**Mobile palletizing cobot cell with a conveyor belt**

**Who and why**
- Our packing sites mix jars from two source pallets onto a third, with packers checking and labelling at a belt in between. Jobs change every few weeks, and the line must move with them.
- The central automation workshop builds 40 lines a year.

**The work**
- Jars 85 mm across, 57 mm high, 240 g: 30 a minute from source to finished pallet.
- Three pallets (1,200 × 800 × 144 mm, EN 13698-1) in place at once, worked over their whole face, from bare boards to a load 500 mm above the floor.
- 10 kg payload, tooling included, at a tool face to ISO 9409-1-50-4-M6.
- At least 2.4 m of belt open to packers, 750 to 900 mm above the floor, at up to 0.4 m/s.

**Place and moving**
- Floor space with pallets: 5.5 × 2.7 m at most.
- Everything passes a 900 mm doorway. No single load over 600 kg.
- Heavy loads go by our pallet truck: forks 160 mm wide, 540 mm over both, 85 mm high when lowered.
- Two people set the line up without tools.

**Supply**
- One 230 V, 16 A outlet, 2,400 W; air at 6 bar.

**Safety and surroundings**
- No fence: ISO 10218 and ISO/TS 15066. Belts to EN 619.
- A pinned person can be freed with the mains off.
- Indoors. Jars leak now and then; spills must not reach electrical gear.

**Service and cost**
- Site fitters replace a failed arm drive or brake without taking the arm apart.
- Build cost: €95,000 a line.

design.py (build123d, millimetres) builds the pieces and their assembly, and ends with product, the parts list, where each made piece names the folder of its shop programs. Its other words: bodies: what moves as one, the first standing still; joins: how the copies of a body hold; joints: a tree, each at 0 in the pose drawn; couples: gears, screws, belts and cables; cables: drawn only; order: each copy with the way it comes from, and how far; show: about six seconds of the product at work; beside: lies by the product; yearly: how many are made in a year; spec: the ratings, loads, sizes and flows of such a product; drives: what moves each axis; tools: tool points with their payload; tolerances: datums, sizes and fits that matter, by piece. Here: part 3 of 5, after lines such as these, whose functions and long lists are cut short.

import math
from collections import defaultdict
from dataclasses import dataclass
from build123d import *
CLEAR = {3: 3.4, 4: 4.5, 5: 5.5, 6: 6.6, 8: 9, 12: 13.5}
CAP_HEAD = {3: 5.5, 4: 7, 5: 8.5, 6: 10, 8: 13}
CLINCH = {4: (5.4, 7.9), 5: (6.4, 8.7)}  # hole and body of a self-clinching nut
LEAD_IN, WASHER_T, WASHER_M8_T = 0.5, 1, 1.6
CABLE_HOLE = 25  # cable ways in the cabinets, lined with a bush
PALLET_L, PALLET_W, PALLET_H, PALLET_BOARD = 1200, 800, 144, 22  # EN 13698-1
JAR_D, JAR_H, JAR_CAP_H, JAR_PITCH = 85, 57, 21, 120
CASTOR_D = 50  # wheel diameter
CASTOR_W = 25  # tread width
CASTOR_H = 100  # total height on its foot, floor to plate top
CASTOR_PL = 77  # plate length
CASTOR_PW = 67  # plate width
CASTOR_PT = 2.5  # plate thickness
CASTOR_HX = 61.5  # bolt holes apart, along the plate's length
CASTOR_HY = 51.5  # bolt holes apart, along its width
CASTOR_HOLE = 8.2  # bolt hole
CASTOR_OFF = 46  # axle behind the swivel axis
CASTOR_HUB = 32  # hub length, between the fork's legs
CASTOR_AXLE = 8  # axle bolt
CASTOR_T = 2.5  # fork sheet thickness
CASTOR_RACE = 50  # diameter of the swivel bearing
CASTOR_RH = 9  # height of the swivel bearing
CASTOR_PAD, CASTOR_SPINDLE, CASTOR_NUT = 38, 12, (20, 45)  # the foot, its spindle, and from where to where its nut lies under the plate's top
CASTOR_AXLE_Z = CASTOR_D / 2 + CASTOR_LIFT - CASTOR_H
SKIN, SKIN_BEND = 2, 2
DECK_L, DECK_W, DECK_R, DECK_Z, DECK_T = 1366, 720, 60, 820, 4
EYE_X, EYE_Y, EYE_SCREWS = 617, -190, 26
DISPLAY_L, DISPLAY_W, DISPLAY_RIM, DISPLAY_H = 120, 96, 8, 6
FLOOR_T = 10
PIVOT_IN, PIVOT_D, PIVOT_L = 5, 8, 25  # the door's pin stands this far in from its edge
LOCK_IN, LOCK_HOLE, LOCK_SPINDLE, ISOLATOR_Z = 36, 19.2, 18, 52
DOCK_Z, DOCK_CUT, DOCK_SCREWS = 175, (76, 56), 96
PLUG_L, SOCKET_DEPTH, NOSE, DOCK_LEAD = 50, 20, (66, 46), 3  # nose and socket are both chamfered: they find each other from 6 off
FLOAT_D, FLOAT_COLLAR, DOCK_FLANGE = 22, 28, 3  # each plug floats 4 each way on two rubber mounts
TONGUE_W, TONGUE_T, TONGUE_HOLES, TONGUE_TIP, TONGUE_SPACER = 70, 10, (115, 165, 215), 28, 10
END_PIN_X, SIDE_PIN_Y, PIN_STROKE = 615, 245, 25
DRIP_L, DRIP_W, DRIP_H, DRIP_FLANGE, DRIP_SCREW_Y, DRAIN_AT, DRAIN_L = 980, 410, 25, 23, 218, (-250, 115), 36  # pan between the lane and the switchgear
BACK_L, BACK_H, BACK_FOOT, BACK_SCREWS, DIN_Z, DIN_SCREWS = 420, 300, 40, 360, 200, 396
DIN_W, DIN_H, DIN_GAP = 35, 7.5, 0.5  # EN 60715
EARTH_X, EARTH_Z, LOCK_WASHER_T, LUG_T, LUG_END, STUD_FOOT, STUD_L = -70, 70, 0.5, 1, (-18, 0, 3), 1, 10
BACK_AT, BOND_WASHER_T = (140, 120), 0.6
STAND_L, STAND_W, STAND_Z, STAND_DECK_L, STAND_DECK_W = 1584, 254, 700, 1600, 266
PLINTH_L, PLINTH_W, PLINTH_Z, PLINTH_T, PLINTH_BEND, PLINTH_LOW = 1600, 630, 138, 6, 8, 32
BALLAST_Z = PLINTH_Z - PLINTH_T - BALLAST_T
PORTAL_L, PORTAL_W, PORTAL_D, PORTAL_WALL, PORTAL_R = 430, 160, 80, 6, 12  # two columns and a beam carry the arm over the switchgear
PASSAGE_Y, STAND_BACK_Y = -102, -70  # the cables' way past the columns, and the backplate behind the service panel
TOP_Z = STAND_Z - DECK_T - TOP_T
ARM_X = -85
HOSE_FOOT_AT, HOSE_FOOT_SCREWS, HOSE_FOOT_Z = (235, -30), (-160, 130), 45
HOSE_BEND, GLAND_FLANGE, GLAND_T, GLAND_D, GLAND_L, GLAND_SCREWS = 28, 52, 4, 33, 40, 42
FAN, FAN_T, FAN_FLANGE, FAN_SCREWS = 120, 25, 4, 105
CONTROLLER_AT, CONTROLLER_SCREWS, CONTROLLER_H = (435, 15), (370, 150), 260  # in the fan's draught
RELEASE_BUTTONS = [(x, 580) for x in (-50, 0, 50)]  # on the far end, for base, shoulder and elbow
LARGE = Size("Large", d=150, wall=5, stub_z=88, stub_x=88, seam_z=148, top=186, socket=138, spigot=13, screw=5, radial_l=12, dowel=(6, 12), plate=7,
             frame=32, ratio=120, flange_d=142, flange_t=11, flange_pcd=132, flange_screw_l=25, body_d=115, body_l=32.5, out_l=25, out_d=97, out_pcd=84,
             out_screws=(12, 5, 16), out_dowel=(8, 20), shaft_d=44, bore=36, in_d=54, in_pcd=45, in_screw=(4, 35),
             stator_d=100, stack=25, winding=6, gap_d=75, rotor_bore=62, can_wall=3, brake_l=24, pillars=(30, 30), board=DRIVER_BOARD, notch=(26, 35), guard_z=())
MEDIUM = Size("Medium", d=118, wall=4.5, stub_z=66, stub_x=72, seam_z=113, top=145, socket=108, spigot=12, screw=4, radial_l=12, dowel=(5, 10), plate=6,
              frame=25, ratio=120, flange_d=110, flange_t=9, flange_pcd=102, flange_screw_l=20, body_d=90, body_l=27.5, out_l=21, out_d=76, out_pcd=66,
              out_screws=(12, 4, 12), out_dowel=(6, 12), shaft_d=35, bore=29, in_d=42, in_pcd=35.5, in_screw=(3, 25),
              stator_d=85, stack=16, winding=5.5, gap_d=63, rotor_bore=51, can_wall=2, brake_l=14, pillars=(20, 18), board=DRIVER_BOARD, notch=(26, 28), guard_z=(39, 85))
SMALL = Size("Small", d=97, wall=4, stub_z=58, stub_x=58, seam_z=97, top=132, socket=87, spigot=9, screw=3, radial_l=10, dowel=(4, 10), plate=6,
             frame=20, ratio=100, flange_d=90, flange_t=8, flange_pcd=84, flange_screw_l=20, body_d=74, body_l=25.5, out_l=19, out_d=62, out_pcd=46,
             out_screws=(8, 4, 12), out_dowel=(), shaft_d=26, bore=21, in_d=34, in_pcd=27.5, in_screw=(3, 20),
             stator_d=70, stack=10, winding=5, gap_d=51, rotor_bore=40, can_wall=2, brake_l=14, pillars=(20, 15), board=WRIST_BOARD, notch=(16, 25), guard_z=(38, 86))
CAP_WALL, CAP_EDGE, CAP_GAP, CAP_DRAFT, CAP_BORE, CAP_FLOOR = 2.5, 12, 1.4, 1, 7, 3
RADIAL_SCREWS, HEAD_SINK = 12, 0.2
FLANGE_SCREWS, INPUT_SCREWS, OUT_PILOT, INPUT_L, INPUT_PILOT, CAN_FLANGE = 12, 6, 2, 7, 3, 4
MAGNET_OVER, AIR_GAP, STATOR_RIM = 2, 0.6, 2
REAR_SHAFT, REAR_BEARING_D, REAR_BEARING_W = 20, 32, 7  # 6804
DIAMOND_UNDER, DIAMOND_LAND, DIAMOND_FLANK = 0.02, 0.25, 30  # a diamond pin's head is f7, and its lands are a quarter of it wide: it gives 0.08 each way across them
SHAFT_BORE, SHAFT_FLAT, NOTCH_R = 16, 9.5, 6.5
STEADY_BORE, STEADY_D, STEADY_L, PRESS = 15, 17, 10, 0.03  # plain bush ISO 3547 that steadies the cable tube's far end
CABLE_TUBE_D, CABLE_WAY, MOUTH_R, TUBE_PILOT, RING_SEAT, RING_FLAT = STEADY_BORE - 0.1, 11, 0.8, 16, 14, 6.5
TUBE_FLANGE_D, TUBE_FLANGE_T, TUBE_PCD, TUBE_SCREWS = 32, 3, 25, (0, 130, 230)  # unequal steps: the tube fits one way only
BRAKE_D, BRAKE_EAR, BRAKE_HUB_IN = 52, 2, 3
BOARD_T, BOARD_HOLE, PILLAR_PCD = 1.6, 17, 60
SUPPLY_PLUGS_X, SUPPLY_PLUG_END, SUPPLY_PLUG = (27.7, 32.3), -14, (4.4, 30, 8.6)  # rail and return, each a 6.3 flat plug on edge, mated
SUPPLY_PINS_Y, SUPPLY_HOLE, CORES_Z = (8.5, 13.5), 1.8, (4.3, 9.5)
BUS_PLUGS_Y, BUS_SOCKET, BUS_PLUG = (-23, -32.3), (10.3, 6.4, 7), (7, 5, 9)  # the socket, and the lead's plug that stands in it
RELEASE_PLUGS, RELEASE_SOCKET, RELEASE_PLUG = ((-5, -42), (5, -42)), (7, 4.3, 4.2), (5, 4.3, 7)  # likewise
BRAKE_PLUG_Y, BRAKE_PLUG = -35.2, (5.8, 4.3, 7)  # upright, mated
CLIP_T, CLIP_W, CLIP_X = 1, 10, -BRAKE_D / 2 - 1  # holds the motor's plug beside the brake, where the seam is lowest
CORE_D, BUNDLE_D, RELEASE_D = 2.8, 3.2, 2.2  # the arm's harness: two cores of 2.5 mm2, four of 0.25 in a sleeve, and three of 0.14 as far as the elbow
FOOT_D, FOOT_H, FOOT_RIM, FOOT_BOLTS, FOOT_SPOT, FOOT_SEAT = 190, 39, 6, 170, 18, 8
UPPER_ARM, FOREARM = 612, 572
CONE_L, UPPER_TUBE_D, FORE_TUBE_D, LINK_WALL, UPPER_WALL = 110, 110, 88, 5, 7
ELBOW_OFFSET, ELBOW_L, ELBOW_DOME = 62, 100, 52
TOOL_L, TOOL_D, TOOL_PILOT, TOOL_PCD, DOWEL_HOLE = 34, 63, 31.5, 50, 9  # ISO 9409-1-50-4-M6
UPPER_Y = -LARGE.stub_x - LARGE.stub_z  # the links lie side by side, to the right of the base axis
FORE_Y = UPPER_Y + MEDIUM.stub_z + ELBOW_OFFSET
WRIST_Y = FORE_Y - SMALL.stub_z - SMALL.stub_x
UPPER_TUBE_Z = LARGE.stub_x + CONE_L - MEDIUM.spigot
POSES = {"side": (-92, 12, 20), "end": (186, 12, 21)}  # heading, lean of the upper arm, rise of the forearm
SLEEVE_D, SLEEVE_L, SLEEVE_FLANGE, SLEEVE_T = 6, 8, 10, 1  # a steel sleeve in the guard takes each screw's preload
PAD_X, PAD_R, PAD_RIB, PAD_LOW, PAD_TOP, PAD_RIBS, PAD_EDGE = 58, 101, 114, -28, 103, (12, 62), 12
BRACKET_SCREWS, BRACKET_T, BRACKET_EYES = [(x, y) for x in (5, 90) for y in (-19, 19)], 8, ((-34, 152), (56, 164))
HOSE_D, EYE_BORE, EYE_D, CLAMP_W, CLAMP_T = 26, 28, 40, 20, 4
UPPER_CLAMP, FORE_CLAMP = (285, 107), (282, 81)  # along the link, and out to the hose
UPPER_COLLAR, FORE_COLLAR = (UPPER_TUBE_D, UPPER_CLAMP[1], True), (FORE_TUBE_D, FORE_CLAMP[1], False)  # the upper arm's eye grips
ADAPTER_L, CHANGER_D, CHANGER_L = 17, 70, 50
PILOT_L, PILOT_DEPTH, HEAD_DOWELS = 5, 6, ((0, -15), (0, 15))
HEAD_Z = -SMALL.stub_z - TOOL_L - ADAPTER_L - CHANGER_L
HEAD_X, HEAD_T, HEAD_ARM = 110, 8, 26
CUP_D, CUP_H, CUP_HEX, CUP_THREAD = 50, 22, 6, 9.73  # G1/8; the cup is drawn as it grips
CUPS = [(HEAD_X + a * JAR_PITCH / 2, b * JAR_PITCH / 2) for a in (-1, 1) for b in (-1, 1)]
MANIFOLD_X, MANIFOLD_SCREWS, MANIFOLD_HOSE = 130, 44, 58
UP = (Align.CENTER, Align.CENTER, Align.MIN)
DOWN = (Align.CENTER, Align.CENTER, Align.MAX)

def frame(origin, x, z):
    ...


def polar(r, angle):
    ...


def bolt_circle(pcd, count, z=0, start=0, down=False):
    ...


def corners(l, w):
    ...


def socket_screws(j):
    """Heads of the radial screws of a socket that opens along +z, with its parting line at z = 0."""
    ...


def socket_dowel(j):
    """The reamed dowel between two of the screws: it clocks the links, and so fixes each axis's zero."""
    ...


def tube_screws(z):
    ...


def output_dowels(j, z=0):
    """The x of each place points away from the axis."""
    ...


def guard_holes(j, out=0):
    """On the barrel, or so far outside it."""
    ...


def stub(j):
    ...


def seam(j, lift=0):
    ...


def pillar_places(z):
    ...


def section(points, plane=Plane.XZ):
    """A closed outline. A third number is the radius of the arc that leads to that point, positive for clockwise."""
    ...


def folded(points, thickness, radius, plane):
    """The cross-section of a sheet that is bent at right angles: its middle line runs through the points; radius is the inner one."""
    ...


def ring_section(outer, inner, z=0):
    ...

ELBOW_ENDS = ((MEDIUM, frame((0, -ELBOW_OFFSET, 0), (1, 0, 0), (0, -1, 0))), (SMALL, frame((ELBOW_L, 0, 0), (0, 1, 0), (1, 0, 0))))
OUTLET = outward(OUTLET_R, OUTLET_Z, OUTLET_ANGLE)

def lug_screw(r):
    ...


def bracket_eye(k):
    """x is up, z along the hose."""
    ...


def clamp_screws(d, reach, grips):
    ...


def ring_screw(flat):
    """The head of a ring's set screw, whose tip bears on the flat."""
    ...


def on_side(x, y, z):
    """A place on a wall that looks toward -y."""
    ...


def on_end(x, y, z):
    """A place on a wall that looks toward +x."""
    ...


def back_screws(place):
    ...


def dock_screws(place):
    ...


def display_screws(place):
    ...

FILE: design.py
def make_hex_bolt(d, length):
    with BuildPart() as bolt:
        with BuildSketch():
            RegularPolygon(CAP_HEAD[d] / 2, 6, major_radius=False)
        extrude(amount=2 * d / 3)
        Cylinder(d / 2, length, align=DOWN)
    return bolt.part


def make_tapping_screw(length):
    with BuildPart() as screw:
        Cylinder(3.75, 2.8, align=UP)
        fillet(screw.edges().sort_by(Axis.Z)[-1], 1.5)
        Cylinder(1.95, length, align=DOWN)
    return screw.part


def make_set_screw(d, length):
    with BuildPart() as screw:
        Cylinder(d / 2, length, align=DOWN)
        with BuildSketch():
            RegularPolygon(d / 4, 6, major_radius=False)
        extrude(amount=-d / 2, mode=Mode.SUBTRACT)
    return screw.part


def make_flange_screw(d, length):
    with BuildPart() as screw:
        Cylinder(1.5 * d, d / 2, align=UP)
        Cylinder(d / 2, length, align=DOWN)
    return screw.part


def make_pin(d, length):
    with BuildPart() as pin:
        Cylinder(d / 2, length, align=UP)
    return pin.part


def make_diamond_pin(d, length, shank):
    """Its round shank is pressed in. Its head bears on two lands, toward +y and -y, and is relieved along x."""
    r, land, slope = (d - DIAMOND_UNDER) / 2, DIAMOND_LAND * d / 2, math.tan(math.radians(DIAMOND_FLANK))
    waist = land + slope * math.sqrt(r * r - land * land)
    with BuildPart() as pin:
        revolve(section([(0, 0), (d / 2, 0), (d / 2, shank), (r, shank), (r, length - LEAD_IN), (r - LEAD_IN, length), (0, length)]))
        with BuildSketch(Plane.XY.offset(shank)):
            Circle(d)
            Polygon((waist, 0), (0, waist / slope), (-waist, 0), (0, -waist / slope), align=None, mode=Mode.SUBTRACT)
        extrude(amount=length, mode=Mode.SUBTRACT)
    return pin.part


def make_snap_bush(wall):
    """Its collar lies on z = 0; four fingers snap in behind the wall."""
    hole, r, barb = CABLE_HOLE / 2, CABLE_HOLE / 2 - 0.15, -wall - 0.2
    with BuildPart() as bush:
        revolve(section([(r - 0.85, barb - 3), (r - 0.3, barb - 3), (hole + 0.5, barb), (r, barb), (r, 0), (r + 2, 0), (r + 2, 1.5), (r, 1.5), (r - 0.85, 0.5)]))
        with PolarLocations(0, 2, angular_range=180):
            Box(2 * CABLE_HOLE, 3, 3 - barb, align=DOWN, mode=Mode.SUBTRACT)
    return bush.part


def make_block(l, w, h):
    with BuildPart() as block:
        Box(l, w, h, align=UP)
    return block.part


def make_castor_plate():
    with BuildPart() as plate:
        with Locations((0, 0, -CASTOR_PT / 2)):
            Box(CASTOR_PL, CASTOR_PW, CASTOR_PT)
        fillet(plate.edges().filter_by(Axis.Z), 2.5 * CASTOR_PT)
        with GridLocations(CASTOR_HX, CASTOR_HY, 2, 2):
            Hole(CASTOR_HOLE / 2)
        with Locations((0, 0, -CASTOR_PT)):  # upper ball race
            Cone(0.36 * CASTOR_RACE, 0.46 * CASTOR_RACE, 0.45 * CASTOR_RH, rotation=(180, 0, 0), align=(Align.CENTER, Align.CENTER, Align.MIN))
        floor = CASTOR_PT + CASTOR_RH + CASTOR_T
        with Locations((0, 0, -floor / 2 - 0.2)):  # king pin, riveted under the fork
            Cylinder(CASTOR_AXLE / 2 + 1, floor + 0.4 - CASTOR_PT)
        with Locations((0, 0, -floor - 0.2)):
            Cone(0.8 * CASTOR_AXLE + 1, 0.6 * CASTOR_AXLE, 0.3 * CASTOR_AXLE, rotation=(180, 0, 0), align=(Align.CENTER, Align.CENTER, Align.MIN))
        Cylinder(0.8 * CASTOR_AXLE, CASTOR_PT, mode=Mode.SUBTRACT)  # the pin's head lies sunk in the plate
    return plate.part


def make_castor_fork():
    top, axle = -CASTOR_PT - CASTOR_RH, CASTOR_AXLE_Z
    with BuildPart() as fork:
        with BuildSketch(Plane.YZ):  # bent sheet: a crown and two legs
            with Locations((0, top - CASTOR_H)):
                RectangleRounded(CASTOR_HUB + 2 * CASTOR_T, 2 * CASTOR_H, 2.5 * CASTOR_T)
                RectangleRounded(CASTOR_HUB, 2 * CASTOR_H - 2 * CASTOR_T, 1.5 * CASTOR_T, mode=Mode.SUBTRACT)
        extrude(amount=2 * CASTOR_D, both=True)
        with BuildSketch(Plane.XZ):  # outline from the side
            with Locations((-CASTOR_OFF, axle)):
                Circle(1.3 * CASTOR_AXLE)
            with Locations((0, top - CASTOR_RH / 2)):
                Rectangle(CASTOR_RACE, CASTOR_RH)
            make_hull()
        extrude(amount=CASTOR_D, both=True, mode=Mode.INTERSECT)
        with Locations((0, 0, top)):  # lower ball race
            Cone(CASTOR_RACE / 2, 0.46 * CASTOR_RACE, 0.5 * CASTOR_RH, align=(Align.CENTER, Align.CENTER, Align.MIN))
        with Locations((0, 0, top)):
            Cylinder(CASTOR_AXLE / 2 + 1.1, 3 * CASTOR_RH, mode=Mode.SUBTRACT)
        with Locations(Location((-CASTOR_OFF, 0, axle), (90, 0, 0))):
            Cylinder(CASTOR_AXLE / 2, CASTOR_HUB + 2 * CASTOR_T + 1.6 * CASTOR_AXLE)
        for side in (-1, 1):  # bolt head and nut
            with BuildSketch(Plane((-CASTOR_OFF, side * (CASTOR_HUB / 2 + CASTOR_T), axle), (1, 0, 0), (0, side, 0))):
                RegularPolygon(0.8 * CASTOR_AXLE, 6, major_radius=False)
            extrude(amount=0.65 * CASTOR_AXLE)
        extrude(ring_section(CASTOR_HUB + CASTOR_T, CASTOR_SPINDLE, -CASTOR_NUT[1]), CASTOR_NUT[1] - CASTOR_NUT[0])  # the foot's nut
    return fork.part


def make_castor_foot():
    """A thumb wheel winds it down until the wheel is off the floor: it levels the module and holds it in place."""
    r, pad, grip, low = CASTOR_SPINDLE / 2, CASTOR_PAD / 2, CASTOR_HUB / 2 - 1, -CASTOR_NUT[1] - 9
    with BuildPart() as foot:
        revolve(section([(0, -CASTOR_NUT[0] - 9), (r, -CASTOR_NUT[0] - 9), (r, low), (grip, low), (grip, low - 8), (r, low - 8), (r, 14 - CASTOR_H), (pad, 9 - CASTOR_H),
                         (pad, -CASTOR_H), (0, -CASTOR_H)]))
    return foot.part


def make_castor_wheel():
    with BuildPart() as wheel:
        with Locations(Location((-CASTOR_OFF, 0, CASTOR_AXLE_Z), (90, 0, 0))):
            Cylinder(CASTOR_D / 2, CASTOR_W)
        fillet(wheel.edges().filter_by(GeomType.CIRCLE), 0.16 * CASTOR_W)
        for side in (-1, 1):
            with Locations(Location((-CASTOR_OFF, side * CASTOR_W / 2, CASTOR_AXLE_Z), (90, 0, 0))):
                Cylinder(0.38 * CASTOR_D, 0.06 * CASTOR_W, mode=Mode.SUBTRACT)  # the rim lies in from the tread
                Cylinder(0.33 * CASTOR_D, 0.6 * CASTOR_W, mode=Mode.SUBTRACT)
        with Locations(Location((-CASTOR_OFF, 0, CASTOR_AXLE_Z), (90, 0, 0))):
            Cylinder(0.9 * CASTOR_AXLE + 2, CASTOR_HUB - 0.4)
            Cylinder(CASTOR_AXLE / 2 + 0.1, 2 * CASTOR_HUB, mode=Mode.SUBTRACT)
    return wheel.part


def make_levelling_castor():
    """A castor with a foot that winds down; drawn standing on that foot, with its wheel 2 off the floor, which the plug's float takes up."""
    with BuildPart() as castor:
        revolve(section([(0, 20), (6, 20), (6, 0), (36, 0), (36, -8), (30, -12), (38, -30), (38, -62), (24, -68), (10, -68), (10, -78), (27, -82),
                         (27, -BALLAST_Z), (0, -BALLAST_Z)]))
        with Locations(on_side(-28, 0, 27 - BALLAST_Z)):
            Cylinder(25, 24)
    return castor.part


def make_lock_solenoid():
    with BuildPart() as lock:
        Box(34, 34, 55, align=UP)
        Cylinder(8, FLOOR_T, align=DOWN)
        Hole(5.55, PIN_STROKE + 16)
    return lock.part


def make_lock_pin():
    with BuildPart() as pin:
        Cylinder(5.5, 15, align=UP)
        Cylinder(5.5, FLOOR_T + TONGUE_SPACER + TONGUE_T + 2, align=DOWN)
        chamfer(pin.edges().sort_by(Axis.Z)[0], 2.5)
    return pin.part


def make_plug(flange_h, air_inlet=False):
    """A docking plug on its panel at z = 0. Its flange stands off the panel, in the waists of its two mounts."""
    with BuildPart() as plug:
        with BuildSketch(Plane.XY.offset(-8)):
            RectangleRounded(*NOSE, 4)
        extrude(amount=8 + PLUG_L)
        chamfer(plug.faces().sort_by(Axis.Z)[-1].edges(), DOCK_LEAD)
        with BuildSketch(Plane.XY.offset(DOCK_FLANGE)):
            RectangleRounded(DOCK_SCREWS + FLOAT_COLLAR + 2, flange_h, 6)
            with GridLocations(DOCK_SCREWS, 0, 2, 1):
                Circle(FLOAT_D / 2, mode=Mode.SUBTRACT)
        extrude(amount=DOCK_FLANGE)
        if air_inlet:  # two self-sealing ports, for the shop's air at the line's free end
            with BuildSketch(Plane.XY.offset(DOCK_FLANGE)):
                with Locations((0, NOSE[1] - 3)):
                    RectangleRounded(NOSE[0], 28, 8)
            extrude(amount=16)
            with Locations(*((a * 16, NOSE[1] - 3, DOCK_FLANGE + 16) for a in (-1, 1))):
                Hole(8, 10)
    return plug.part


def make_float_mount():
    with BuildPart() as mount:
        extrude(ring_section(FLOAT_D, CLEAR[4]), 3 * DOCK_FLANGE)
        for z in (0, 2 * DOCK_FLANGE):
            extrude(ring_section(FLOAT_COLLAR, CLEAR[4], z), DOCK_FLANGE)
    return mount.part


def make_socket(high, flange_h):
    """A docking socket on its panel at z = 0; the plug's nose ends at z = high, 3 short of its floor."""
    mouth = max(high + SOCKET_DEPTH, DOCK_FLANGE)
    with BuildPart() as socket:
        with BuildSketch():
            RectangleRounded(DOCK_SCREWS + 14, flange_h, 6)
            with GridLocations(DOCK_SCREWS, 0, 2, 1):
                Circle(CLEAR[4] / 2, mode=Mode.SUBTRACT)
        extrude(amount=DOCK_FLANGE)
        with BuildSketch(Plane.XY.offset(mouth)):
            RectangleRounded(DOCK_CUT[0] - 1, DOCK_CUT[1] - 1, 6)
        extrude(amount=min(high, 0) - 8 - mouth)
        with BuildSketch(Plane.XY.offset(mouth)):
            RectangleRounded(NOSE[0] + 1, NOSE[1] + 1, 4)
        extrude(amount=high - 3 - mouth, mode=Mode.SUBTRACT)
        chamfer(socket.faces().sort_by(Axis.Z)[-1].inner_wires().sort_by(SortBy.LENGTH)[-1].edges(), DOCK_LEAD)
    return socket.part


def make_air_coupler():
    with BuildPart() as coupler:
        with BuildSketch():
            RectangleRounded(DOCK_SCREWS + 14, 56, 22)
            with GridLocations(DOCK_SCREWS, 0, 2, 1):
                Circle(CLEAR[4] / 2, mode=Mode.SUBTRACT)
        extrude(amount=3)
        with BuildSketch():
            RectangleRounded(80, 52, 14)
        extrude(amount=22)
        Cylinder(11, 16, align=DOWN)
        with Locations((-18, 0, 22), (18, 0, 22)):
            Hole(9, 10)
    return coupler.part


def make_stop_body():
    with BuildPart() as body:
        Cylinder(17, 10, align=UP)
        Cylinder(11, 32, align=DOWN)
    return body.part


def make_stop_head():
    with BuildPart() as head:
        revolve(section([(0, 46), (13, 46), (16, 43, 3), (16, 14), (12, 14), (12, 10), (0, 10)]))
    return head.part


def make_reset_button():
    with BuildPart() as button:
        Cylinder(15, 6, align=UP)
        Cylinder(11, 9, align=UP)
        Cylinder(11, 30, align=DOWN)
    return button.part


def make_release_button():
    """Its collar stands over the button, against a chance push."""
    with BuildPart() as button:
        extrude(ring_section(30, 23), 14)
        Cylinder(15, 6, align=UP)
        Cylinder(11, 30, align=DOWN)
    return button.part


def make_drain():
    with BuildPart() as drain:
        revolve(section([(4.5, 0), (11, 1), (15, 1), (15, 0), (11, 0), (11, -14), (6, -16), (6, -DRAIN_L), (4.5, -DRAIN_L)]))
    return drain.part


def make_isolator():
    with BuildPart() as switch:
        with BuildSketch():
            RectangleRounded(68, 68, 5)
        extrude(amount=8)
        Cylinder(24, 20, align=UP)
        with BuildSketch():
            with Locations((16, -6)):
                SlotOverall(78, 16, rotation=-20)
        extrude(amount=38)
        Cylinder(11, 60, align=DOWN)
    return switch.part


def make_display():
    with BuildPart() as display:
        with BuildSketch():
            RectangleRounded(DISPLAY_L, DISPLAY_W, 4)
        extrude(amount=DISPLAY_H)
        with BuildSketch():
            RectangleRounded(DISPLAY_L - 2 * DISPLAY_RIM, DISPLAY_W - 2 * DISPLAY_RIM, 2)
        extrude(amount=-26)
        with Locations((0, 0, DISPLAY_H)):
            Box(DISPLAY_L - 36, DISPLAY_W - 36, 1, align=DOWN, mode=Mode.SUBTRACT)
        with Locations(*display_screws(Location())):
            Hole(1.5, 5)
    return display.part


def make_display_glass():
    with BuildPart() as glass:
        with Locations((0, 0, DISPLAY_H)):
            Box(DISPLAY_L - 36, DISPLAY_W - 36, 1, align=DOWN)
    return glass.part


def make_photo_eye():
    with BuildPart() as eye:
        with BuildSketch():
            RectangleRounded(EYE_SCREWS + 12, 30, 5)
        extrude(amount=16)
        fillet(eye.faces().sort_by(Axis.Z)[-1].edges(), 3)
        with Locations(*((a * EYE_SCREWS / 2, 0, 16) for a in (-1, 1))):
            CounterBoreHole(CLEAR[3] / 2, 3, 4)
    return eye.part


def make_lock_body():
    with BuildPart() as lock:
        with BuildSketch():
            RectangleRounded(30, 46, 4)
        extrude(amount=3)
        Cylinder(9.5, 14, align=DOWN)
        Hole(5.05)
    return lock.part

def make_lock_spindle():
    with BuildPart() as spindle:
        with Locations((0, 0, 3)):
            Cylinder(5, LOCK_SPINDLE, align=DOWN)
            Box(7, 7, LOCK_SPINDLE + 2.8, align=DOWN)
            Box(2, 8, 4, mode=Mode.SUBTRACT)
        with Locations((0, 0, -LOCK_SPINDLE)):
            Hole(2, 10)
    return spindle.part


def make_lock_cam():
    back, reach = -LOCK_SPINDLE, LOCK_IN + 10  # its cranked tip bears behind the panel
    with BuildPart() as cam:
        extrude(section([(9, back + 3), (-18, back + 3), (-26, -SKIN), (-reach, -SKIN), (-reach, -SKIN - 3), (-28, -SKIN - 3), (-20, back), (9, back)]), 8, both=True)
        chamfer(cam.edges().filter_by(Axis.X).group_by(Axis.Z)[-1], 1.5)  # ramps draw the door shut
        Box(7.1, 7.1, 3 * LOCK_SPINDLE, mode=Mode.SUBTRACT)
    return cam.part


def make_hinge_half(pin):
    """Half of a weld-on hinge, along z from the plane where the two bear."""
    with BuildPart() as half:
        Cylinder(PIVOT_D / 2, PIVOT_L, align=UP if pin else DOWN)
        with Locations((0, -PIVOT_D / 4, PIVOT_L / 2 + 2 if pin else -PIVOT_L / 2)):
            Box(PIVOT_D / 2, PIVOT_D / 2, PIVOT_L - 4)
        Cylinder(2 if pin else 2.05, 15, align=DOWN, mode=Mode.ADD if pin else Mode.SUBTRACT)
    return half.part


def make_ring_terminal():
    with BuildPart() as terminal:
        with BuildSketch():
            Circle(4.5)
            Rectangle(16, 5, align=(Align.MAX, Align.CENTER))
            Circle(2.15, mode=Mode.SUBTRACT)
        extrude(amount=LUG_T)
        with Locations(on_end(*LUG_END)):
            Cylinder(3, 10, align=UP)
    return terminal.part


def make_weld_stud():
    with BuildPart() as stud:
        Cylinder(2.75, STUD_FOOT, align=UP)
        Cylinder(2, STUD_L, align=UP)
    return stud.part


def make_clinch_nut(d):
    shank, body = CLINCH[d]
    with BuildPart() as nut:
        extrude(ring_section(body, d), 2)
        extrude(ring_section(shank, d), -0.9)
    return nut.part


def make_nut(d, flats, high):
    with BuildPart() as nut:
        with BuildSketch():
            RegularPolygon(flats / 2, 6, major_radius=False)
            Circle(d / 2, mode=Mode.SUBTRACT)
        extrude(amount=high)
    return nut.part


def make_cable_clip():
    with BuildPart() as clip:
        Box(28, 20, 14, align=UP)
        with Locations(on_side(-5, 0, 7), on_side(5, 0, 7)):
            Hole(4.1)
    return clip.part


def make_din_rail():
    with BuildPart() as rail:
        top = DIN_H - 0.5
        extrude(folded([(-DIN_W / 2, top), (-13, top), (-13, 0.5), (13, 0.5), (13, top), (DIN_W / 2, top)], 1, 0.8, Plane.YZ), BACK_L / 2, both=True)
        with GridLocations(DIN_SCREWS, 0, 2, 1):
            Hole(CLEAR[4] / 2)
    return rail.part


def make_din_device(width, height, depth):
    with BuildPart() as device:
        with Locations((0, 0, DIN_H - 3)):
            Box(width, height, depth - 12, align=UP)
            Box(width, 45, depth, align=UP)
            Box(width, DIN_W - 3, 3, align=UP, mode=Mode.SUBTRACT)
        with Locations((0, 0, DIN_H)):
            Box(width, DIN_W, 1, align=DOWN, mode=Mode.SUBTRACT)
    return device.part


def make_footed_box(l, w, h, holes):
    with BuildPart() as box:
        Box(l, w, h, align=UP)
        Box(l + 40, w, 2, align=UP)
        with Locations(*holes):
            Hole(CLEAR[5] / 2)
    return box.part


def make_fan():
    with BuildPart() as fan:
        with BuildSketch(Plane.XY, Plane.XY.offset(FAN_T - FAN_FLANGE)):
            RectangleRounded(FAN, FAN, 6)
            with Locations(*corners(FAN_SCREWS, FAN_SCREWS)):
                Circle(2.15, mode=Mode.SUBTRACT)
        extrude(amount=FAN_FLANGE)
        Cylinder(FAN / 2 - 0.5, FAN_T, align=UP)
        Hole(FAN / 2 - 2.2)
        Cylinder(21, FAN_T, align=UP)
        with PolarLocations(0, 2, angular_range=180):
            Box(FAN - 3, 7, 3.4, align=UP)
    return fan.part


# ================================================================ the work
def make_pallet():
    with BuildPart() as pallet:
        for x, w in ((-350, 100), (0, 145), (350, 100)):
            with Locations((x, 0)):
                Box(w, PALLET_L, PALLET_BOARD, align=UP)
                with GridLocations(0, (PALLET_L - 145) / 2, 1, 3):
                    Box(w, 145, PALLET_H - 2 * PALLET_BOARD, align=UP)
        with Locations((0, 0, PALLET_H - 2 * PALLET_BOARD)), GridLocations(0, (PALLET_L - 145) / 2, 1, 3):
            Box(PALLET_W, 145, PALLET_BOARD, align=UP)
        for x, w in ((-327.5, 145), (-164, 100), (0, 145), (164, 100), (327.5, 145)):
            with Locations((x, 0, PALLET_H)):
                Box(w, PALLET_L, PALLET_BOARD, align=DOWN)
        with Locations(*corners(PALLET_W, PALLET_L)):
            Box(24, 24, 3 * PALLET_H, rotation=(0, 0, 45), mode=Mode.SUBTRACT)
    return pallet.part


def make_jar():
    r, neck = JAR_D / 2 - 1, JAR_H - JAR_CAP_H
    with BuildPart() as jar:
        revolve(section([(0, 0), (r - 3, 0), (r, 3), (r, neck), (r - 4, neck), (r - 4, JAR_H - 2), (0, JAR_H - 2)]))
    return jar.part


def make_jar_cap():
    r, neck = JAR_D / 2, JAR_H - JAR_CAP_H
    with BuildPart() as cap:
        revolve(section([(0, JAR_H), (r - 2, JAR_H), (r, JAR_H - 2), (r, neck), (r - 5, neck), (r - 5, JAR_H - 2), (0, JAR_H - 2)]))
    return cap.part


# ================================================================ where each copy stands, what holds it, and in which order it goes in
PLACES, BODIES = defaultdict(list), defaultdict(list)
JOINS, JOINTS, COUPLES, DRIVES, TOOLS, CABLES, BESIDE = [], [], [], [], [], [], []
LINE, EARTH = "line", "green and yellow plastic"
X, Y, Z, BACK, FRONT, LOW = (1, 0, 0), (0, 1, 0), (0, 0, 1), (-1, 0, 0), (0, -1, 0), (0, 0, -1)


def point(place, at=(0, 0, 0)):
    return [round(v, 3) for v in (place * Pos(*at)).position]


def heading(place, way=Z):
    return [round(v, 5) for v in (place * Pos(*way)).position - place.position]


class Bench:
    """A group that is built aside, in coordinates of its own."""

    def __init__(self, name, place, body=LINE):
        self.name, self.place, self.body, self.steps = name, place, body, []

    def copy(self, piece, place, body=None):
        PLACES[piece].append(self.place * place)
        BODIES[body or self.body].append(name := f"{piece}-{len(PLACES[piece])}")
        return name

    def step(self, names, way, travel, **words):
        self.steps.append({"put": names, **({"from": heading(self.place, way), "travel": travel} if way else {}), **words})
        return names

    def put(self, piece, place=Location(), way=Z, travel=60, body=None, **words):
        return self.step([self.copy(piece, place, body)], way, travel, **words)[0]

    def several(self, piece, places, way=Z, travel=60, body=None):
        return self.step([self.copy(piece, place, body) for place in places], way, travel)

    def unit(self, parts, place=Location(), way=Z, travel=60):
        """The parts of a bought unit, each with its body."""
        return self.step([self.copy(piece, place, body) for piece, body in parts.items()], way, travel)

    def screws(self, piece, places, body=None, travel=30):
        """Each comes in along its own axis."""
        ways = defaultdict(list)
        for place in places:
            ways[tuple(heading(place))].append(place)
        return [name for way, same in ways.items() for name in self.several(piece, same, way, travel, body)]

    def take(self, group, way=Z, travel=60, **words):
        """Sets a finished group in place; way is in that group's coordinates."""
        self.steps += [{"group": group.name, "steps": group.steps}, {"put": ["@" + group.name], "from": heading(group.place, way), "travel": travel, **words}]

    def hinge(self, name, on, moves, place=Location(), **words):
        JOINTS.append({"name": name, "type": "hinge", "on": on, "moves": moves, "at": point(self.place * place), "axis": heading(self.place * place), **words})

    def via(self, at, way, body=None):
        return [body or self.body, point(self.place, at), heading(self.place, way)]

    def wire(self, d, *stations, finish="black rubber"):
        cable(d, *(self.via(at, way) for at, way in stations), finish=finish)


def join(kind, one, *others):
    JOINS.extend([one, other, kind] for other in others)


def cable(d, *through, finish="black rubber"):
    CABLES.append({"d": d, "finish": finish, "through": list(through)})


def flat(places, z):
    return [Pos(x, y, z) for x, y in places]


def build_joint(name, j, place, socket, case, out, rated, peak, speed, limits=(-360, 360)):
    """One joint, ready to be plugged to its neighbours. case is the body of its housing, out that of its output, which is clocked to the socket."""
    size, rotor, clocked, board = j.name, f"{name} rotor", place.inverse() * socket, j.board
    core, joint = Bench(f"{name} cartridge", place, case), Bench(f"{name} joint", place, case)
    _, output, wave = core.step([core.copy(f"{size} reducer {part}", at, body) for part, at, body in
                                 (("housing", Location(), case), ("output", clocked, out), ("input", Location(), rotor))], None, 0)
    spindle = Bench(f"{name} spindle", place, rotor)
    shaft = spindle.put(f"{size} rotor shaft", way=None)
    join("press", shaft, spindle.put("Steady bush", Pos(0, 0, j.shaft_end - STEADY_L), travel=20))
    magnets = spindle.put(f"{size} rotor", travel=90)
    core.take(spindle)
    core.screws("Screw M{}x{}".format(*j.in_screw), bolt_circle(j.in_pcd, INPUT_SCREWS, j.hub_end), rotor, 60)
    _, inner = core.unit({"Rotor bearing outer ring": case, "Rotor bearing inner ring": rotor}, Pos(0, 0, j.bearing_z))
    join("glue", shaft, magnets, inner)  # retaining compound; a puller frees the bearing
    core.put("Wave washer", Pos(0, 0, j.bearing_z + REAR_BEARING_W))  # 50 N, and the stack's 0.2 of scatter never reaches the balls
    motor = Bench(f"{name} motor", place * Rot(0, 0, 180), case)  # its leads come up opposite the board's
    can = motor.put(f"{size} motor can", way=None)
    stator = motor.put(f"{size} stator", way=LOW, travel=90)
    join("glue", can, stator)  # cured before the two meet the magnets
    core.take(motor, Z, 120)  # the can runs on the reducer's body before the stack reaches the magnets, and slips over the bearing
    core.unit({f"{size} brake body": case, f"{size} brake disc": rotor}, Pos(0, 0, j.can_end))
    core.screws(f"Standoff M3x{j.pillars[0]}", pillar_places(j.can_end + BRAKE_EAR))
    ring = Pos(0, 0, j.shaft_end) * Rot(180, 0, 0)
    core.put("Motor encoder ring", ring, body=rotor)
    core.screws("Set screw M3x3", [ring * ring_screw(SHAFT_FLAT)], rotor, 4)

    housing = joint.put(f"{size} housing", way=None)
    joint.take(core, LOW, 200)
    joint.screws(f"Screw M{j.screw}x{j.flange_screw_l}", bolt_circle(j.flange_pcd, FLANGE_SCREWS, j.seat - j.flange_t, 15, down=True), travel=50)
    front = Bench(f"{name} output", socket, out)
    joint.spigot = front.put(f"{size} output flange", way=None)
    front.put(f"{size} cable tube", way=LOW, travel=180)
    front.screws("Screw M3x8", [p * Rot(180, 0, 0) for p in tube_screws(-TUBE_FLANGE_T)])
    join("glue", joint.spigot, front.put(f"{size} dust seal", Pos(0, 0, 2)))
    # The pilot centres the flange, so both pins are relieved toward it and bear only round the axis. They alone bear the brake's torque, 600 and 288 N m,
    # at under 130 MPa on the flange and 550 on their lands, in the hardened output; the screws' friction gives 530 and 255 more.
    if j.out_dowel:
        join("press", joint.spigot, *front.several("Diamond pin {}x{}".format(*j.out_dowel), output_dowels(j), travel=20))  # m6 in H7
    joint.take(front, LOW, 180)
    joint.screws("Screw M{}x{}".format(*j.out_screws[1:]), [clocked * p for p in bolt_circle(j.out_pcd, j.out_screws[0], down=True)], out)

    wide, long, high = board.plug_size
    clip = Pos(CLIP_X - CLIP_T - wide / 2, 0, j.can_end)
    jaws = joint.put(f"Plug clip {board.plug}", clip)
    join("glue", can, jaws)  # self-adhesive
    join("clamp", jaws, joint.put(f"Motor plug {board.plug}", clip * Pos(0, 0, CLIP_T)))  # mated in the hand, with the board held 30 above its place
    drive = Bench(f"{name} drive", place * Pos(0, 0, j.board_z), case)
    pcb = drive.put(board.name, way=None)
    for piece, x in zip(("Supply plug", "Return plug"), SUPPLY_PLUGS_X):
        join("solder", pcb, *drive.several(piece, [Pos(a * x, SUPPLY_PLUG_END + SUPPLY_PLUG[1] / 2, BOARD_T) for a in (-1, 1)], travel=10))
    join("solder", pcb, *drive.several("Bus plug", [Pos(0, y, BOARD_T) for y in BUS_PLUGS_Y], travel=10), drive.put("Brake plug", Pos(0, BRAKE_PLUG_Y) * Rot(180, 0, 0), LOW, 10))
    if board.release:
        join("solder", pcb, *drive.several("Release plug", flat(RELEASE_PLUGS, BOARD_T), travel=10))
    joint.take(drive, Z, 80)  # board, rings and brake come out from the cap's side
    joint.screws(f"Standoff M3x{j.pillars[1]}", pillar_places(j.board_top))
    ring = clocked * Pos(0, 0, j.ring_z)
    joint.put("Output encoder ring", ring, body=out)
    joint.screws("Set screw M3x3", [ring * ring_screw(RING_FLAT)], out, 4)
    join("glue", housing, joint.put(f"{size} cap gasket", seam(j).location))  # self-adhesive

    sense = Location() if name.endswith(("base", "shoulder", "elbow")) else Rot(180, 0, 0)
    on, moves = (out, case) if name.endswith(("base", "shoulder")) else (case, out)
    joint.hinge(name, on, moves, sense, range=list(limits))  # the bare arm's range; with the outside hose on, the controller allows less
    joint.hinge(rotor, case, rotor)
    COUPLES.append({"follows": rotor, "drive": name, "ratio": -j.ratio, "between": [wave, output], "unit": True})
    DRIVES.append({"joint": name, "by": [stator, magnets], "rated": rated, "peak": peak, "speed": speed, "brake": True})
    for phase, colour in ((-1, "red"), (0, "yellow"), (1, "blue")):
        x, y, z = board.plug_pitch * phase, min(board.leads_y, j.stator_d / 2 - STATOR_RIM - 2.5), j.can_end + CLIP_T + high / 2
        pin, r, rise = clip.position.X - x, PILLAR_PCD / 2 + 4 + (phase + 1.5) * (board.lead + 0.2), (1 - phase) * (board.lead + 0.2)
        # from the winding and from the board, each lead goes a quarter turn round the brake to the plug: that is its service loop
        joint.wire(board.lead, ((x, -y, j.leads_z), Z), ((x - 3 * board.lead, -y, z + 2 * board.lead + 0.4 - rise), BACK), ((*polar(r, 225), z + 2), (-1, 1, 0)), ((pin, -long / 2, z), Y),
                   finish=f"{colour} plastic")
        joint.wire(board.lead, ((x, board.leads_y, j.board_z), LOW), ((x - 3 * board.lead, board.leads_y - 1, z + 2 + rise), BACK), ((*polar(r, 135), z + 2), (-1, -1, 0)), ((pin, long / 2, z), FRONT),
                   finish=f"{colour} plastic")
    for x in (-0.7, 0.7):
        joint.wire(1.2, ((x, -BRAKE_D / 2, j.board_z - 16), FRONT), ((x, BRAKE_PLUG_Y, j.board_z - BRAKE_PLUG[2]), Z))
    joint.j, joint.out = j, out
    return joint


# The harness: its strands lie loose, so that they wind round each other where a joint turns. Each has its diameter, colour and place across the axis.
STRANDS = ((CORE_D, "red plastic", (-2.3, 0.3)), (CORE_D, "black plastic", (1.1, 2)), (BUNDLE_D, "grey plastic", (1, -1.8)), (RELEASE_D, "orange plastic", (-2, -2.9)))
BUS, RELEASE = 2, 3


def through_axis(joint, strand):
    """From the output flange along the axis to a plug on the board. The cores go round a standoff first: that is their slack and their strain relief."""
    j, (x, y), bend = joint.j, STRANDS[strand][2], 9
    top, post, crown = j.board_top, polar(PILLAR_PCD / 2, 45)[0], j.tube_end + bend + 0.5
    way = [joint.via((x, y, -TUBE_FLANGE_T - 1), Z, joint.out), joint.via((x, y, j.tube_end), Z)]
    if strand == BUS:
        return way + [joint.via((x / 2, (y + BUS_PLUGS_Y[0]) / 2, j.tube_end + 10), FRONT), joint.via((0, BUS_PLUGS_Y[0], top + BUS_PLUG[2]), LOW)]
    if strand == RELEASE:
        u, v = RELEASE_PLUGS[0]
        return way + [joint.via((u, y - bend, crown), FRONT), joint.via((u, v + bend, crown), FRONT), joint.via((u, v, top + RELEASE_PLUG[2]), LOW)]
    z, plug = top + CORES_Z[strand], SUPPLY_PLUGS_X[strand]
    heading_to = (-0.85, -0.5, 0) if strand == 0 else (-0.95, 0.3, 0)
    return way + [joint.via((x + bend * heading_to[0], y + bend * heading_to[1], crown), heading_to), joint.via((bend - post, -post, z + 3), (0, -1, -0.4)),
                  joint.via((-post, -post - bend, z), BACK), joint.via((-plug, SUPPLY_PLUG_END, top + SUPPLY_PLUG[2] / 2), Y)]


def through_stub(joint, strand):
    """From the other plug on the board, down between its rim and the housing, round the motor and out through the stub."""
    j, (u, v) = joint.j, STRANDS[strand][2]
    top, r, x = j.board_top, max(j.board.d / 2, j.can_r) + 2.6, (*SUPPLY_PLUGS_X, 22, 17)[strand]
    y = -math.sqrt(r * r - x * x)
    if strand == BUS:
        start = [joint.via((0, BUS_PLUGS_Y[1], top + BUS_PLUG[2]), Z), joint.via((10, BUS_PLUGS_Y[1], top + BUS_PLUG[2] + 9), X), joint.via((x, y, top), LOW)]
    elif strand == RELEASE:
        (a, b), z = RELEASE_PLUGS[1], top + RELEASE_PLUG[2]
        start = [joint.via((a, b, z), Z), joint.via(((a + x) / 2, (b + y) / 2, z + 7), (x - a, y - b, 0)), joint.via((x, y, top), LOW)]
    else:
        z = top + SUPPLY_PLUG[2] / 2
        start = [joint.via((x, SUPPLY_PLUG_END, z), FRONT), joint.via((x, y + 9, z), FRONT), joint.via((x, y, z - 9), LOW)]
    angle = math.degrees(math.atan2(y, x)) * 0.6
    return start + [joint.via((*polar(r, angle), j.stub_z + 22), (*polar(1, angle + 90), -1)), joint.via((j.stub_x - TUBE_FLANGE_T - 1, u, j.stub_z + v), X)]


def backwards(stations):
    return [[body, at, [-v for v in way]] for body, at, way in reversed(stations)]


def lock_socket(bench, j, place, body, spigot):
    """The dowel goes in first, then the screws."""
    at = bench.place.inverse() * place
    join("press", spigot, *bench.screws("Dowel {}x{}".format(*j.dowel), [at * socket_dowel(j) * Pos(0, 0, -j.dowel[1])], body, 15))  # m6 in H7
    bench.screws(f"Sunk screw M{j.screw}x{j.radial_l}", [at * p for p in socket_screws(j)], body, 15)


def from_cabinet(stand, strand):
    """A strand's way from the controller or the release buttons, past the column and up through the beam."""
    (u, v), start = STRANDS[strand][2], CONTROLLER_AT[0] - CONTROLLER_SCREWS[0] / 2 + 40
    source, y = [stand.via((start, -50 + u, PLINTH_Z + CONTROLLER_H), Z)], PASSAGE_Y + u
    if strand == RELEASE:
        source = [stand.via((STAND_L / 2 - 30, *RELEASE_BUTTONS[1]), BACK), stand.via((start + 50, -60, 490), (-1, -0.4, -0.2))]
    return source + [stand.via((start - 40, y, 470 + v), BACK), stand.via((ARM_X + PORTAL_L / 2 - 20, y, 470 + v), BACK),
                     stand.via((ARM_X + u, v, TOP_Z - PORTAL_D - 10), Z), stand.via((ARM_X + u, v, STAND_Z), Z)]


def fit_clamp(bench, piece, place, sizes, tube, way):
    join("clamp", bench.put(piece, place, way, 300), tube)
    bench.screws("Tapping screw 3.9x16", [place * screw for screw in clamp_screws(*sizes)])


def fit_guard(bench, joint, *halves):
    """The sleeves are pressed into the guard until they bear on the housing."""
    at = bench.place.inverse() * joint.place
    for k, place in enumerate(guard_holes(joint.j)):
        join("press", halves[k % len(halves)], *bench.screws("Guard sleeve", [at * place], travel=60))  # knurled
    bench.screws("Screw M4x16", [at * place for place in guard_holes(joint.j, SLEEVE_L + SLEEVE_T)], travel=60)


def build_head(name, place, body):
    head = Bench(f"{name} head", place * Pos(0, 0, HEAD_Z), body)
    plate = head.put("Head plate", way=None)
    join("weld", plate, head.put("Guard band", Pos(HEAD_X, 0), travel=50))
    for piece, at in zip(("Dowel 5x16", "Diamond pin 5x16"), flat(HEAD_DOWELS, -HEAD_T)):  # the round pin locates; the other, relieved toward it, only clocks
        join("press", plate, head.put(piece, at * Rot(0, 0, 90), travel=20))  # m6 in H7
    for x, y in CUPS:
        at = Pos(x, y) * Rot(0, 0, 90 if y > 0 else -90)
        head.unit({"Cup fitting": body, "Suction cup": body}, at * Pos(0, 0, -HEAD_T), LOW)
        head.put("Ejector", at)
        side = math.copysign(1, y)
        start = MANIFOLD_X + math.copysign(16, x - HEAD_X)
        head.wire(6, ((start, 17 * side, 30), (0, side, 0)), (((start + x) / 2, y * 0.95, 52), (x - start, 20 * side, 0)), ((x, y + 20 * side, 28), LOW), finish="blue plastic")
        head.wire(3, ((start, 17 * side, 12), (0, side, 0)), ((x - math.copysign(11, x - HEAD_X), y, 12), (x - HEAD_X, 0, 0)))  # vacuum switch
    head.put("Manifold", Pos(MANIFOLD_X, 0), travel=90)
    head.screws("Screw M5x16", [Pos(MANIFOLD_X + a * MANIFOLD_SCREWS / 2, 0, -HEAD_T) * Rot(180, 0, 0) for a in (-1, 1)])
    return head


def build_arm(name, stand, site):
    turn, lean, rise = POSES[name]
    base = Pos(*point(stand.place, (ARM_X, 0, STAND_Z))) * Rot(0, 0, turn)
    upper = base * Pos(0, 0, FOOT_H + LARGE.stub_z) * Rot(0, lean, 0)
    fore = upper * Pos(0, 0, UPPER_ARM) * Rot(0, -lean - rise, 0)
    wrist = fore * Pos(FOREARM, 0, 0) * Rot(0, rise, 0) * Pos(SMALL.stub_x + SMALL.stub_z, WRIST_Y, 0)
    turret, upper_arm, forearm, wrist_1, wrist_2, tool = (f"{name} {link}" for link in ("turret", "upper arm", "forearm", "first wrist", "second wrist", "tool"))
    bend = 90 - lean - rise
    at_1 = base * frame((0, 0, FOOT_H), FRONT, Z)
    at_2 = upper * frame((0, -LARGE.stub_x, 0), Z, FRONT)
    at_3 = upper * frame((0, UPPER_Y + MEDIUM.stub_z, UPPER_ARM), LOW, FRONT)
    at_4 = fore * frame((FOREARM, FORE_Y - SMALL.stub_z, 0), BACK, Y)
    at_5 = wrist * frame((-SMALL.stub_x, 0, 0), Y, BACK)
    at_6 = wrist * frame((0, 0, -SMALL.stub_z), BACK, Z)
    j1 = build_joint(f"{name} base", LARGE, at_1, stand.place * Pos(ARM_X, 0, STAND_Z + FOOT_H), turret, LINE, 281, 410, 120)
    j2 = build_joint(f"{name} shoulder", LARGE, at_2, at_1 * stub(LARGE), upper_arm, turret, 281, 410, 120)
    j3 = build_joint(f"{name} elbow", MEDIUM, at_3, fore * Pos(0, FORE_Y, 0) * ELBOW_ENDS[0][1], upper_arm, forearm, 140, 210, 180, (bend - 160, bend + 160))
    j4 = build_joint(f"{name} wrist 1", SMALL, at_4, at_5 * stub(SMALL), forearm, wrist_1, 40, 56, 180)
    j5 = build_joint(f"{name} wrist 2", SMALL, at_5, at_6 * stub(SMALL), wrist_1, wrist_2, 40, 56, 180)
    j6 = build_joint(f"{name} wrist 3", SMALL, at_6, wrist * Pos(0, 0, -SMALL.stub_z), wrist_2, tool, 40, 56, 180)
    for joint in (j4, j5):  # they carry no guard: its holes are closed
        joint.screws("Set screw M4x5", guard_holes(SMALL, -HEAD_SINK), travel=8)

    arm = Bench(f"{name} arm", stand.place * Pos(ARM_X, 0, STAND_Z))
    arm.take(j1)
    arm.take(j2)
    lock_socket(arm, LARGE, j1.place * stub(LARGE), turret, j2.spigot)

    link = Bench(f"{name} upper link", upper * Pos(0, UPPER_Y, 0), upper_arm)
    cone = link.put("Arm cone", Pos(0, 0, LARGE.stub_x), None)
    tube = link.put("Upper arm tube", Pos(0, 0, UPPER_TUBE_Z))
    lock_socket(link, MEDIUM, link.place * Pos(0, 0, LARGE.stub_x + CONE_L), upper_arm, tube)
    fit_clamp(link, "Upper hose clamp", Pos(0, 0, UPPER_CLAMP[0]) * Rot(0, 0, 90), UPPER_COLLAR, tube, Z)
    arm.take(link)
    lock_socket(arm, LARGE, j2.place * stub(LARGE), upper_arm, cone)
    arm.take(j3, BACK)
    lock_socket(arm, MEDIUM, j3.place * stub(MEDIUM), upper_arm, tube)

    lower = Bench(f"{name} lower link", fore * Pos(0, FORE_Y, 0), forearm)
    lower.put("Elbow bend", way=None)
    tube = lower.put("Forearm tube", on_end(ELBOW_L - SMALL.spigot, 0, 0), X)
    lock_socket(lower, SMALL, lower.place * ELBOW_ENDS[1][1], forearm, tube)
    fit_clamp(lower, "Forearm hose clamp", frame((FORE_CLAMP[0], 0, 0), Z, X), FORE_COLLAR, tube, X)
    arm.take(lower, Y)
    lock_socket(arm, MEDIUM, lower.place * ELBOW_ENDS[0][1], forearm, j3.spigot)
    for joint, spigot in ((j4, tube), (j5, j4.spigot), (j6, j5.spigot)):
        arm.take(joint, BACK)
        lock_socket(arm, SMALL, joint.place * stub(SMALL), joint.body, spigot)

    for joint in (j1, j2, j3, j4, j5, j6):  # each length of the harness is drawn in and plugged as its two joints meet; the caps go on last
        lid = Bench("", joint.place, joint.body)
        lid.steps = arm.steps
        lid.put(f"{joint.j.name} cap", travel=70)
        lid.screws("Screw M3x8", pillar_places(joint.j.post_z + CAP_FLOOR))
    hood = Bench("", j3.place, upper_arm)
    hood.steps = arm.steps
    fit_guard(hood, j3, hood.put("Elbow guard", travel=160))
    pad = Bench("", wrist, wrist_2)
    pad.steps = arm.steps
    left, right = pad.put("Left wrist guard", way=Y, travel=80), pad.put("Right wrist guard", way=FRONT, travel=80)
    fit_guard(pad, j6, right, left)
    pad.put("Hose bracket")
    pad.screws("Tapping screw 3.9x16", [*flat(BRACKET_SCREWS, PAD_TOP + BRACKET_T), bracket_eye(1) * lug_screw(EYE_D / 2 + 2)])

    end = Bench("", wrist, tool)
    end.steps, face = arm.steps, -SMALL.stub_z - TOOL_L
    flange = end.put("Tool flange", Pos(0, 0, face), LOW)
    lock_socket(end, SMALL, wrist * Pos(0, 0, -SMALL.stub_z), tool, j6.spigot)
    join("press", flange, end.put("Dowel 6x32", Pos(TOOL_PCD / 2, 0, face - ADAPTER_L - 7), LOW))  # m6 in H7, and trapped between two blind holes
    end.put("Head adapter", Pos(0, 0, face - ADAPTER_L), LOW)
    end.put("Tool changer", Pos(0, 0, HEAD_Z), LOW)  # its two halves are drawn as one, locked
    end.screws("Screw M6x35", bolt_circle(TOOL_PCD, 4, HEAD_Z + CHANGER_L - 8, 45, down=True), travel=90)
    head = build_head(name, wrist, tool)
    end.take(head, LOW, 90)
    end.screws("Screw M6x16", bolt_circle(TOOL_PCD, 4, HEAD_Z - HEAD_T, down=True))
    site.put("Foot", arm.place)
    site.screws("Side outlet", [arm.place * OUTLET], travel=10)
    for piece, z in (("Washer M8", FOOT_SEAT), ("Screw M8x25", FOOT_SEAT + WASHER_M8_T)):
        site.screws(piece, [arm.place * p for p in bolt_circle(FOOT_BOLTS, 4, z, 45)], travel=60)
    site.take(arm)
    lock_socket(site, LARGE, arm.place * Pos(0, 0, FOOT_H), LINE, j1.spigot)
    lift = HEAD_Z - HEAD_T - CUP_HEX - CUP_H
    TOOLS.append({"on": flange, "at": point(wrist, (0, 0, face)), "payload_kg": 10})
    set_jars(site, [Pos((wrist * Pos(x, y, lift - JAR_H)).position) for x, y in CUPS], name == "side", LOW, tool)

    for k, (d, finish, (u, v)) in enumerate(STRANDS):
        ways = [[*from_cabinet(stand, k), *through_axis(j1, k)], [*through_stub(j1, k)[:-1], *through_axis(j2, k)], [*through_stub(j2, k), *backwards(through_stub(j3, k))]]
        if k != RELEASE:
            ways += [[*backwards(through_axis(j3, k)), lower.via((u, -35, v), Y), lower.via((35, u, v), X), *backwards(through_stub(j4, k))],
                     backwards([*through_stub(j5, k)[:-1], *through_axis(j4, k)]), backwards([*through_stub(j6, k)[:-1], *through_axis(j5, k)])]
        for way in ways:
            cable(d, *way, finish=finish)
    y, z = BUS_PLUGS_Y[0], SMALL.board_top + BUS_PLUG[2]  # the last board's spare socket takes the bus's terminating plug, 120 ohm, drawn as a loop
    j6.wire(1, ((-2.5, y, z), Z), ((0, y, z + 5), X), ((2.5, y, z), LOW))

    foot_x, foot_y, eye = *HOSE_FOOT_AT, STAND_Z + HOSE_FOOT_Z
    (x1, z1), (x2, z2) = BRACKET_EYES
    cable(HOSE_D, stand.via((foot_x + HOSE_BEND + GLAND_T, foot_y, eye), X), stand.via((foot_x + 80, foot_y, eye), X), stand.via((foot_x + 260, foot_y - 25, eye + 135), Z),
          stand.via((foot_x + 160, foot_y - 40, eye + 212), (-1, 0, 0.05)), link.via((-115, UPPER_CLAMP[1], 135), X),
          link.via((0, UPPER_CLAMP[1], UPPER_CLAMP[0] - 30), Z), link.via((0, UPPER_CLAMP[1], UPPER_CLAMP[0] + 25), Z), link.via((-170, 10, 510), (-0.65, -0.4, 0.65)),
          link.via((-220, -30, 642), (0.1, 0, 1)), link.via((-105, 10, 737), (0.9, 0.3, 0.1)), lower.via((FORE_CLAMP[0] - 40, 0, FORE_CLAMP[1]), X), lower.via((FORE_CLAMP[0] + 25, 0, FORE_CLAMP[1]), X),
          lower.via((540, -60, 222), (1, -0.4, 0)), pad.via((x1 - 15, 0, z1), X), pad.via((x1 + 15, 0, z1), X), pad.via((x2 - 15, 0, z2), X), pad.via((x2 + 15, 0, z2), X),
          pad.via((190, 0, 190), (1, 0, -0.1)), end.via((330, 0, 45), LOW), head.via((MANIFOLD_X + 90, 0, MANIFOLD_HOSE), BACK), head.via((MANIFOLD_X + 2, 0, MANIFOLD_HOSE), BACK))
    pad.wire(4, ((-10, 24, PAD_TOP + BRACKET_T), Z), ((-50, 62, 198), (0.3, 1, 0)), ((30, 66, PAD_TOP), LOW), finish="grey plastic")  # the guard's lanyard


def set_jars(site, places, red, way=Z, body=LINE):
    return [site.unit({"Jar": body, "Red jar cap" if red else "White jar cap": body}, place, way) for place in places]


def fit_button(bench, parts, place, panel):
    bench.unit(dict.fromkeys(parts), place, heading(place))
    bench.screws("Panel nut M22", [place * Pos(0, 0, -panel) * Rot(180, 0, 0)], travel=60)


def fit_display(bench, place):
    bench.unit({"Display": None, "Display glass": None}, place)
    bench.screws("Screw M3x8", [p * Pos(0, 0, -DECK_T) * Rot(180, 0, 0) for p in display_screws(place)])


def fit_tongue(bench, piece, place, screws, spacer, gap, screw):
    """A tongue or its fork hangs on spacers under the plate at place."""
    z = place.position.Z - gap
    bench.several(spacer, flat(screws, z), LOW, 20)
    bench.put(piece, place * Pos(0, 0, -gap), LOW, 20)
    bench.screws(screw, [Pos(x, y, z - TONGUE_T) * Rot(180, 0, 0) for x, y in screws])


def clinch(bench, sheet, d, places, thickness=SKIN):
    """Nuts on the back of the sheet, behind places on its face."""
    join("press", sheet, *bench.screws(f"Clinch nut M{d}", [place * Pos(0, 0, -thickness) * Rot(180, 0, 0) for place in places], travel=5))


def screw_down(bench, places):
    bench.several("Washer M5", places, travel=10)
    bench.screws("Button screw M5x8", [place * Pos(0, 0, WASHER_T) for place in places])


def fit_connector(bench, piece, place):
    bench.put(piece, place, heading(place))
    bench.screws("Button screw M4x8", dock_screws(place * Pos(0, 0, 3)))


def fit_plug(bench, piece, place):
    bench.step([bench.copy(piece, place), *(bench.copy(f"{piece} mount", at) for at in dock_screws(place))], heading(place), 60)
    bench.screws("Button screw M4x16", dock_screws(place * Pos(0, 0, 3 * DOCK_FLANGE)))


def fit_sheet(bench, places):
    """The first screw has a serrated washer, which bites through the coat and bonds the sheet to the frame."""
    bench.screws("Lock washer M5", places[:1], travel=10)
    bench.screws("Button screw M5x8", [places[0] * Pos(0, 0, BOND_WASHER_T), *places[1:]])


def fit_earth(bench, place, fastener, body=None):
    """A ring terminal on a serrated washer; gives the point where its wires enter."""
    for piece, z in (("Lock washer M4", 0), ("Ring terminal", LOCK_WASHER_T), (fastener, LOCK_WASHER_T + LUG_T)):
        bench.screws(piece, [place * Pos(0, 0, z)], body, 20)
    return point(place * Pos(0, 0, LOCK_WASHER_T), LUG_END)


def weld_stud(bench, sheet, place, body=None):
    join("weld", sheet, *bench.screws("Earth stud", [place], body, 20))
    return place * Pos(0, 0, STUD_FOOT)


def fit_switchgear(bench, place, devices, way, travel):
    """A backplate with its rail, devices and earth stud, fitted out on the bench; gives the middle of each device's terminals, and its height."""
    face, stud = on_side(0, 0, DIN_Z), on_side(EARTH_X, 0, EARTH_Z)
    plate, screws = Bench(f"{bench.name} backplate", bench.place * place), [face * Pos(a * DIN_SCREWS / 2, 0) for a in (-1, 1)]
    clinch(plate, plate.put("Backplate", way=None), 4, [*screws, stud])
    rail = plate.put("Mounting rail", face, FRONT, 20)
    x, fitted = -DIN_SCREWS / 2 + 8, []
    for piece in devices:
        width, height, depth = DEVICES[piece]
        x += width
        fitted.append((*point(place, (x - width / 2, -35, DIN_Z)), height))
        join("clamp", plate.put(piece, face * Pos(x - width / 2, 0), X, BACK_L / 2 - x + width + 1), rail)  # its spring clip slides on from the end of the rail
        x += DIN_GAP
    plate.screws("Button screw M4x8", [at * Pos(0, 0, 1) for at in screws])
    earth = fit_earth(plate, stud, "Button screw M4x8")
    plate.wire(3, (earth, BACK), (point(stud, (-90, 25, 10)), (-1, 0, 1)), (point(face, (-DIN_SCREWS / 2, -DIN_W / 2, DIN_H)), Z), finish=EARTH)
    bench.earth = point(place, earth)
    bench.take(plate, way, travel)
    screw_down(bench, flat(back_screws(place), place.position.Z + SKIN))
    return fitted


def above(device, dx=0, dy=0, side=1):
    """An upper terminal of a device, and the way into it."""
    x, y, z, height = device
    return (x + dx, y + dy, z + side * height / 2), (0, 0, -side)


def below(device, dx=0, dy=0):
    return above(device, dx, dy, -1)


def jumper(bench, d, start, end, rise=30, finish="blue plastic"):
    """An arch between two terminals on the same side of the rail."""
    (a, way), (b, _) = start, end
    out = -way[2]
    crown = ((a[0] + b[0]) / 2, (a[1] + b[1]) / 2, out * max(out * a[2], out * b[2]) + out * rise)
    bench.wire(d, (a, (0, 0, out)), (crown, (b[0] - a[0], b[1] - a[1], 0)), end, finish=finish)
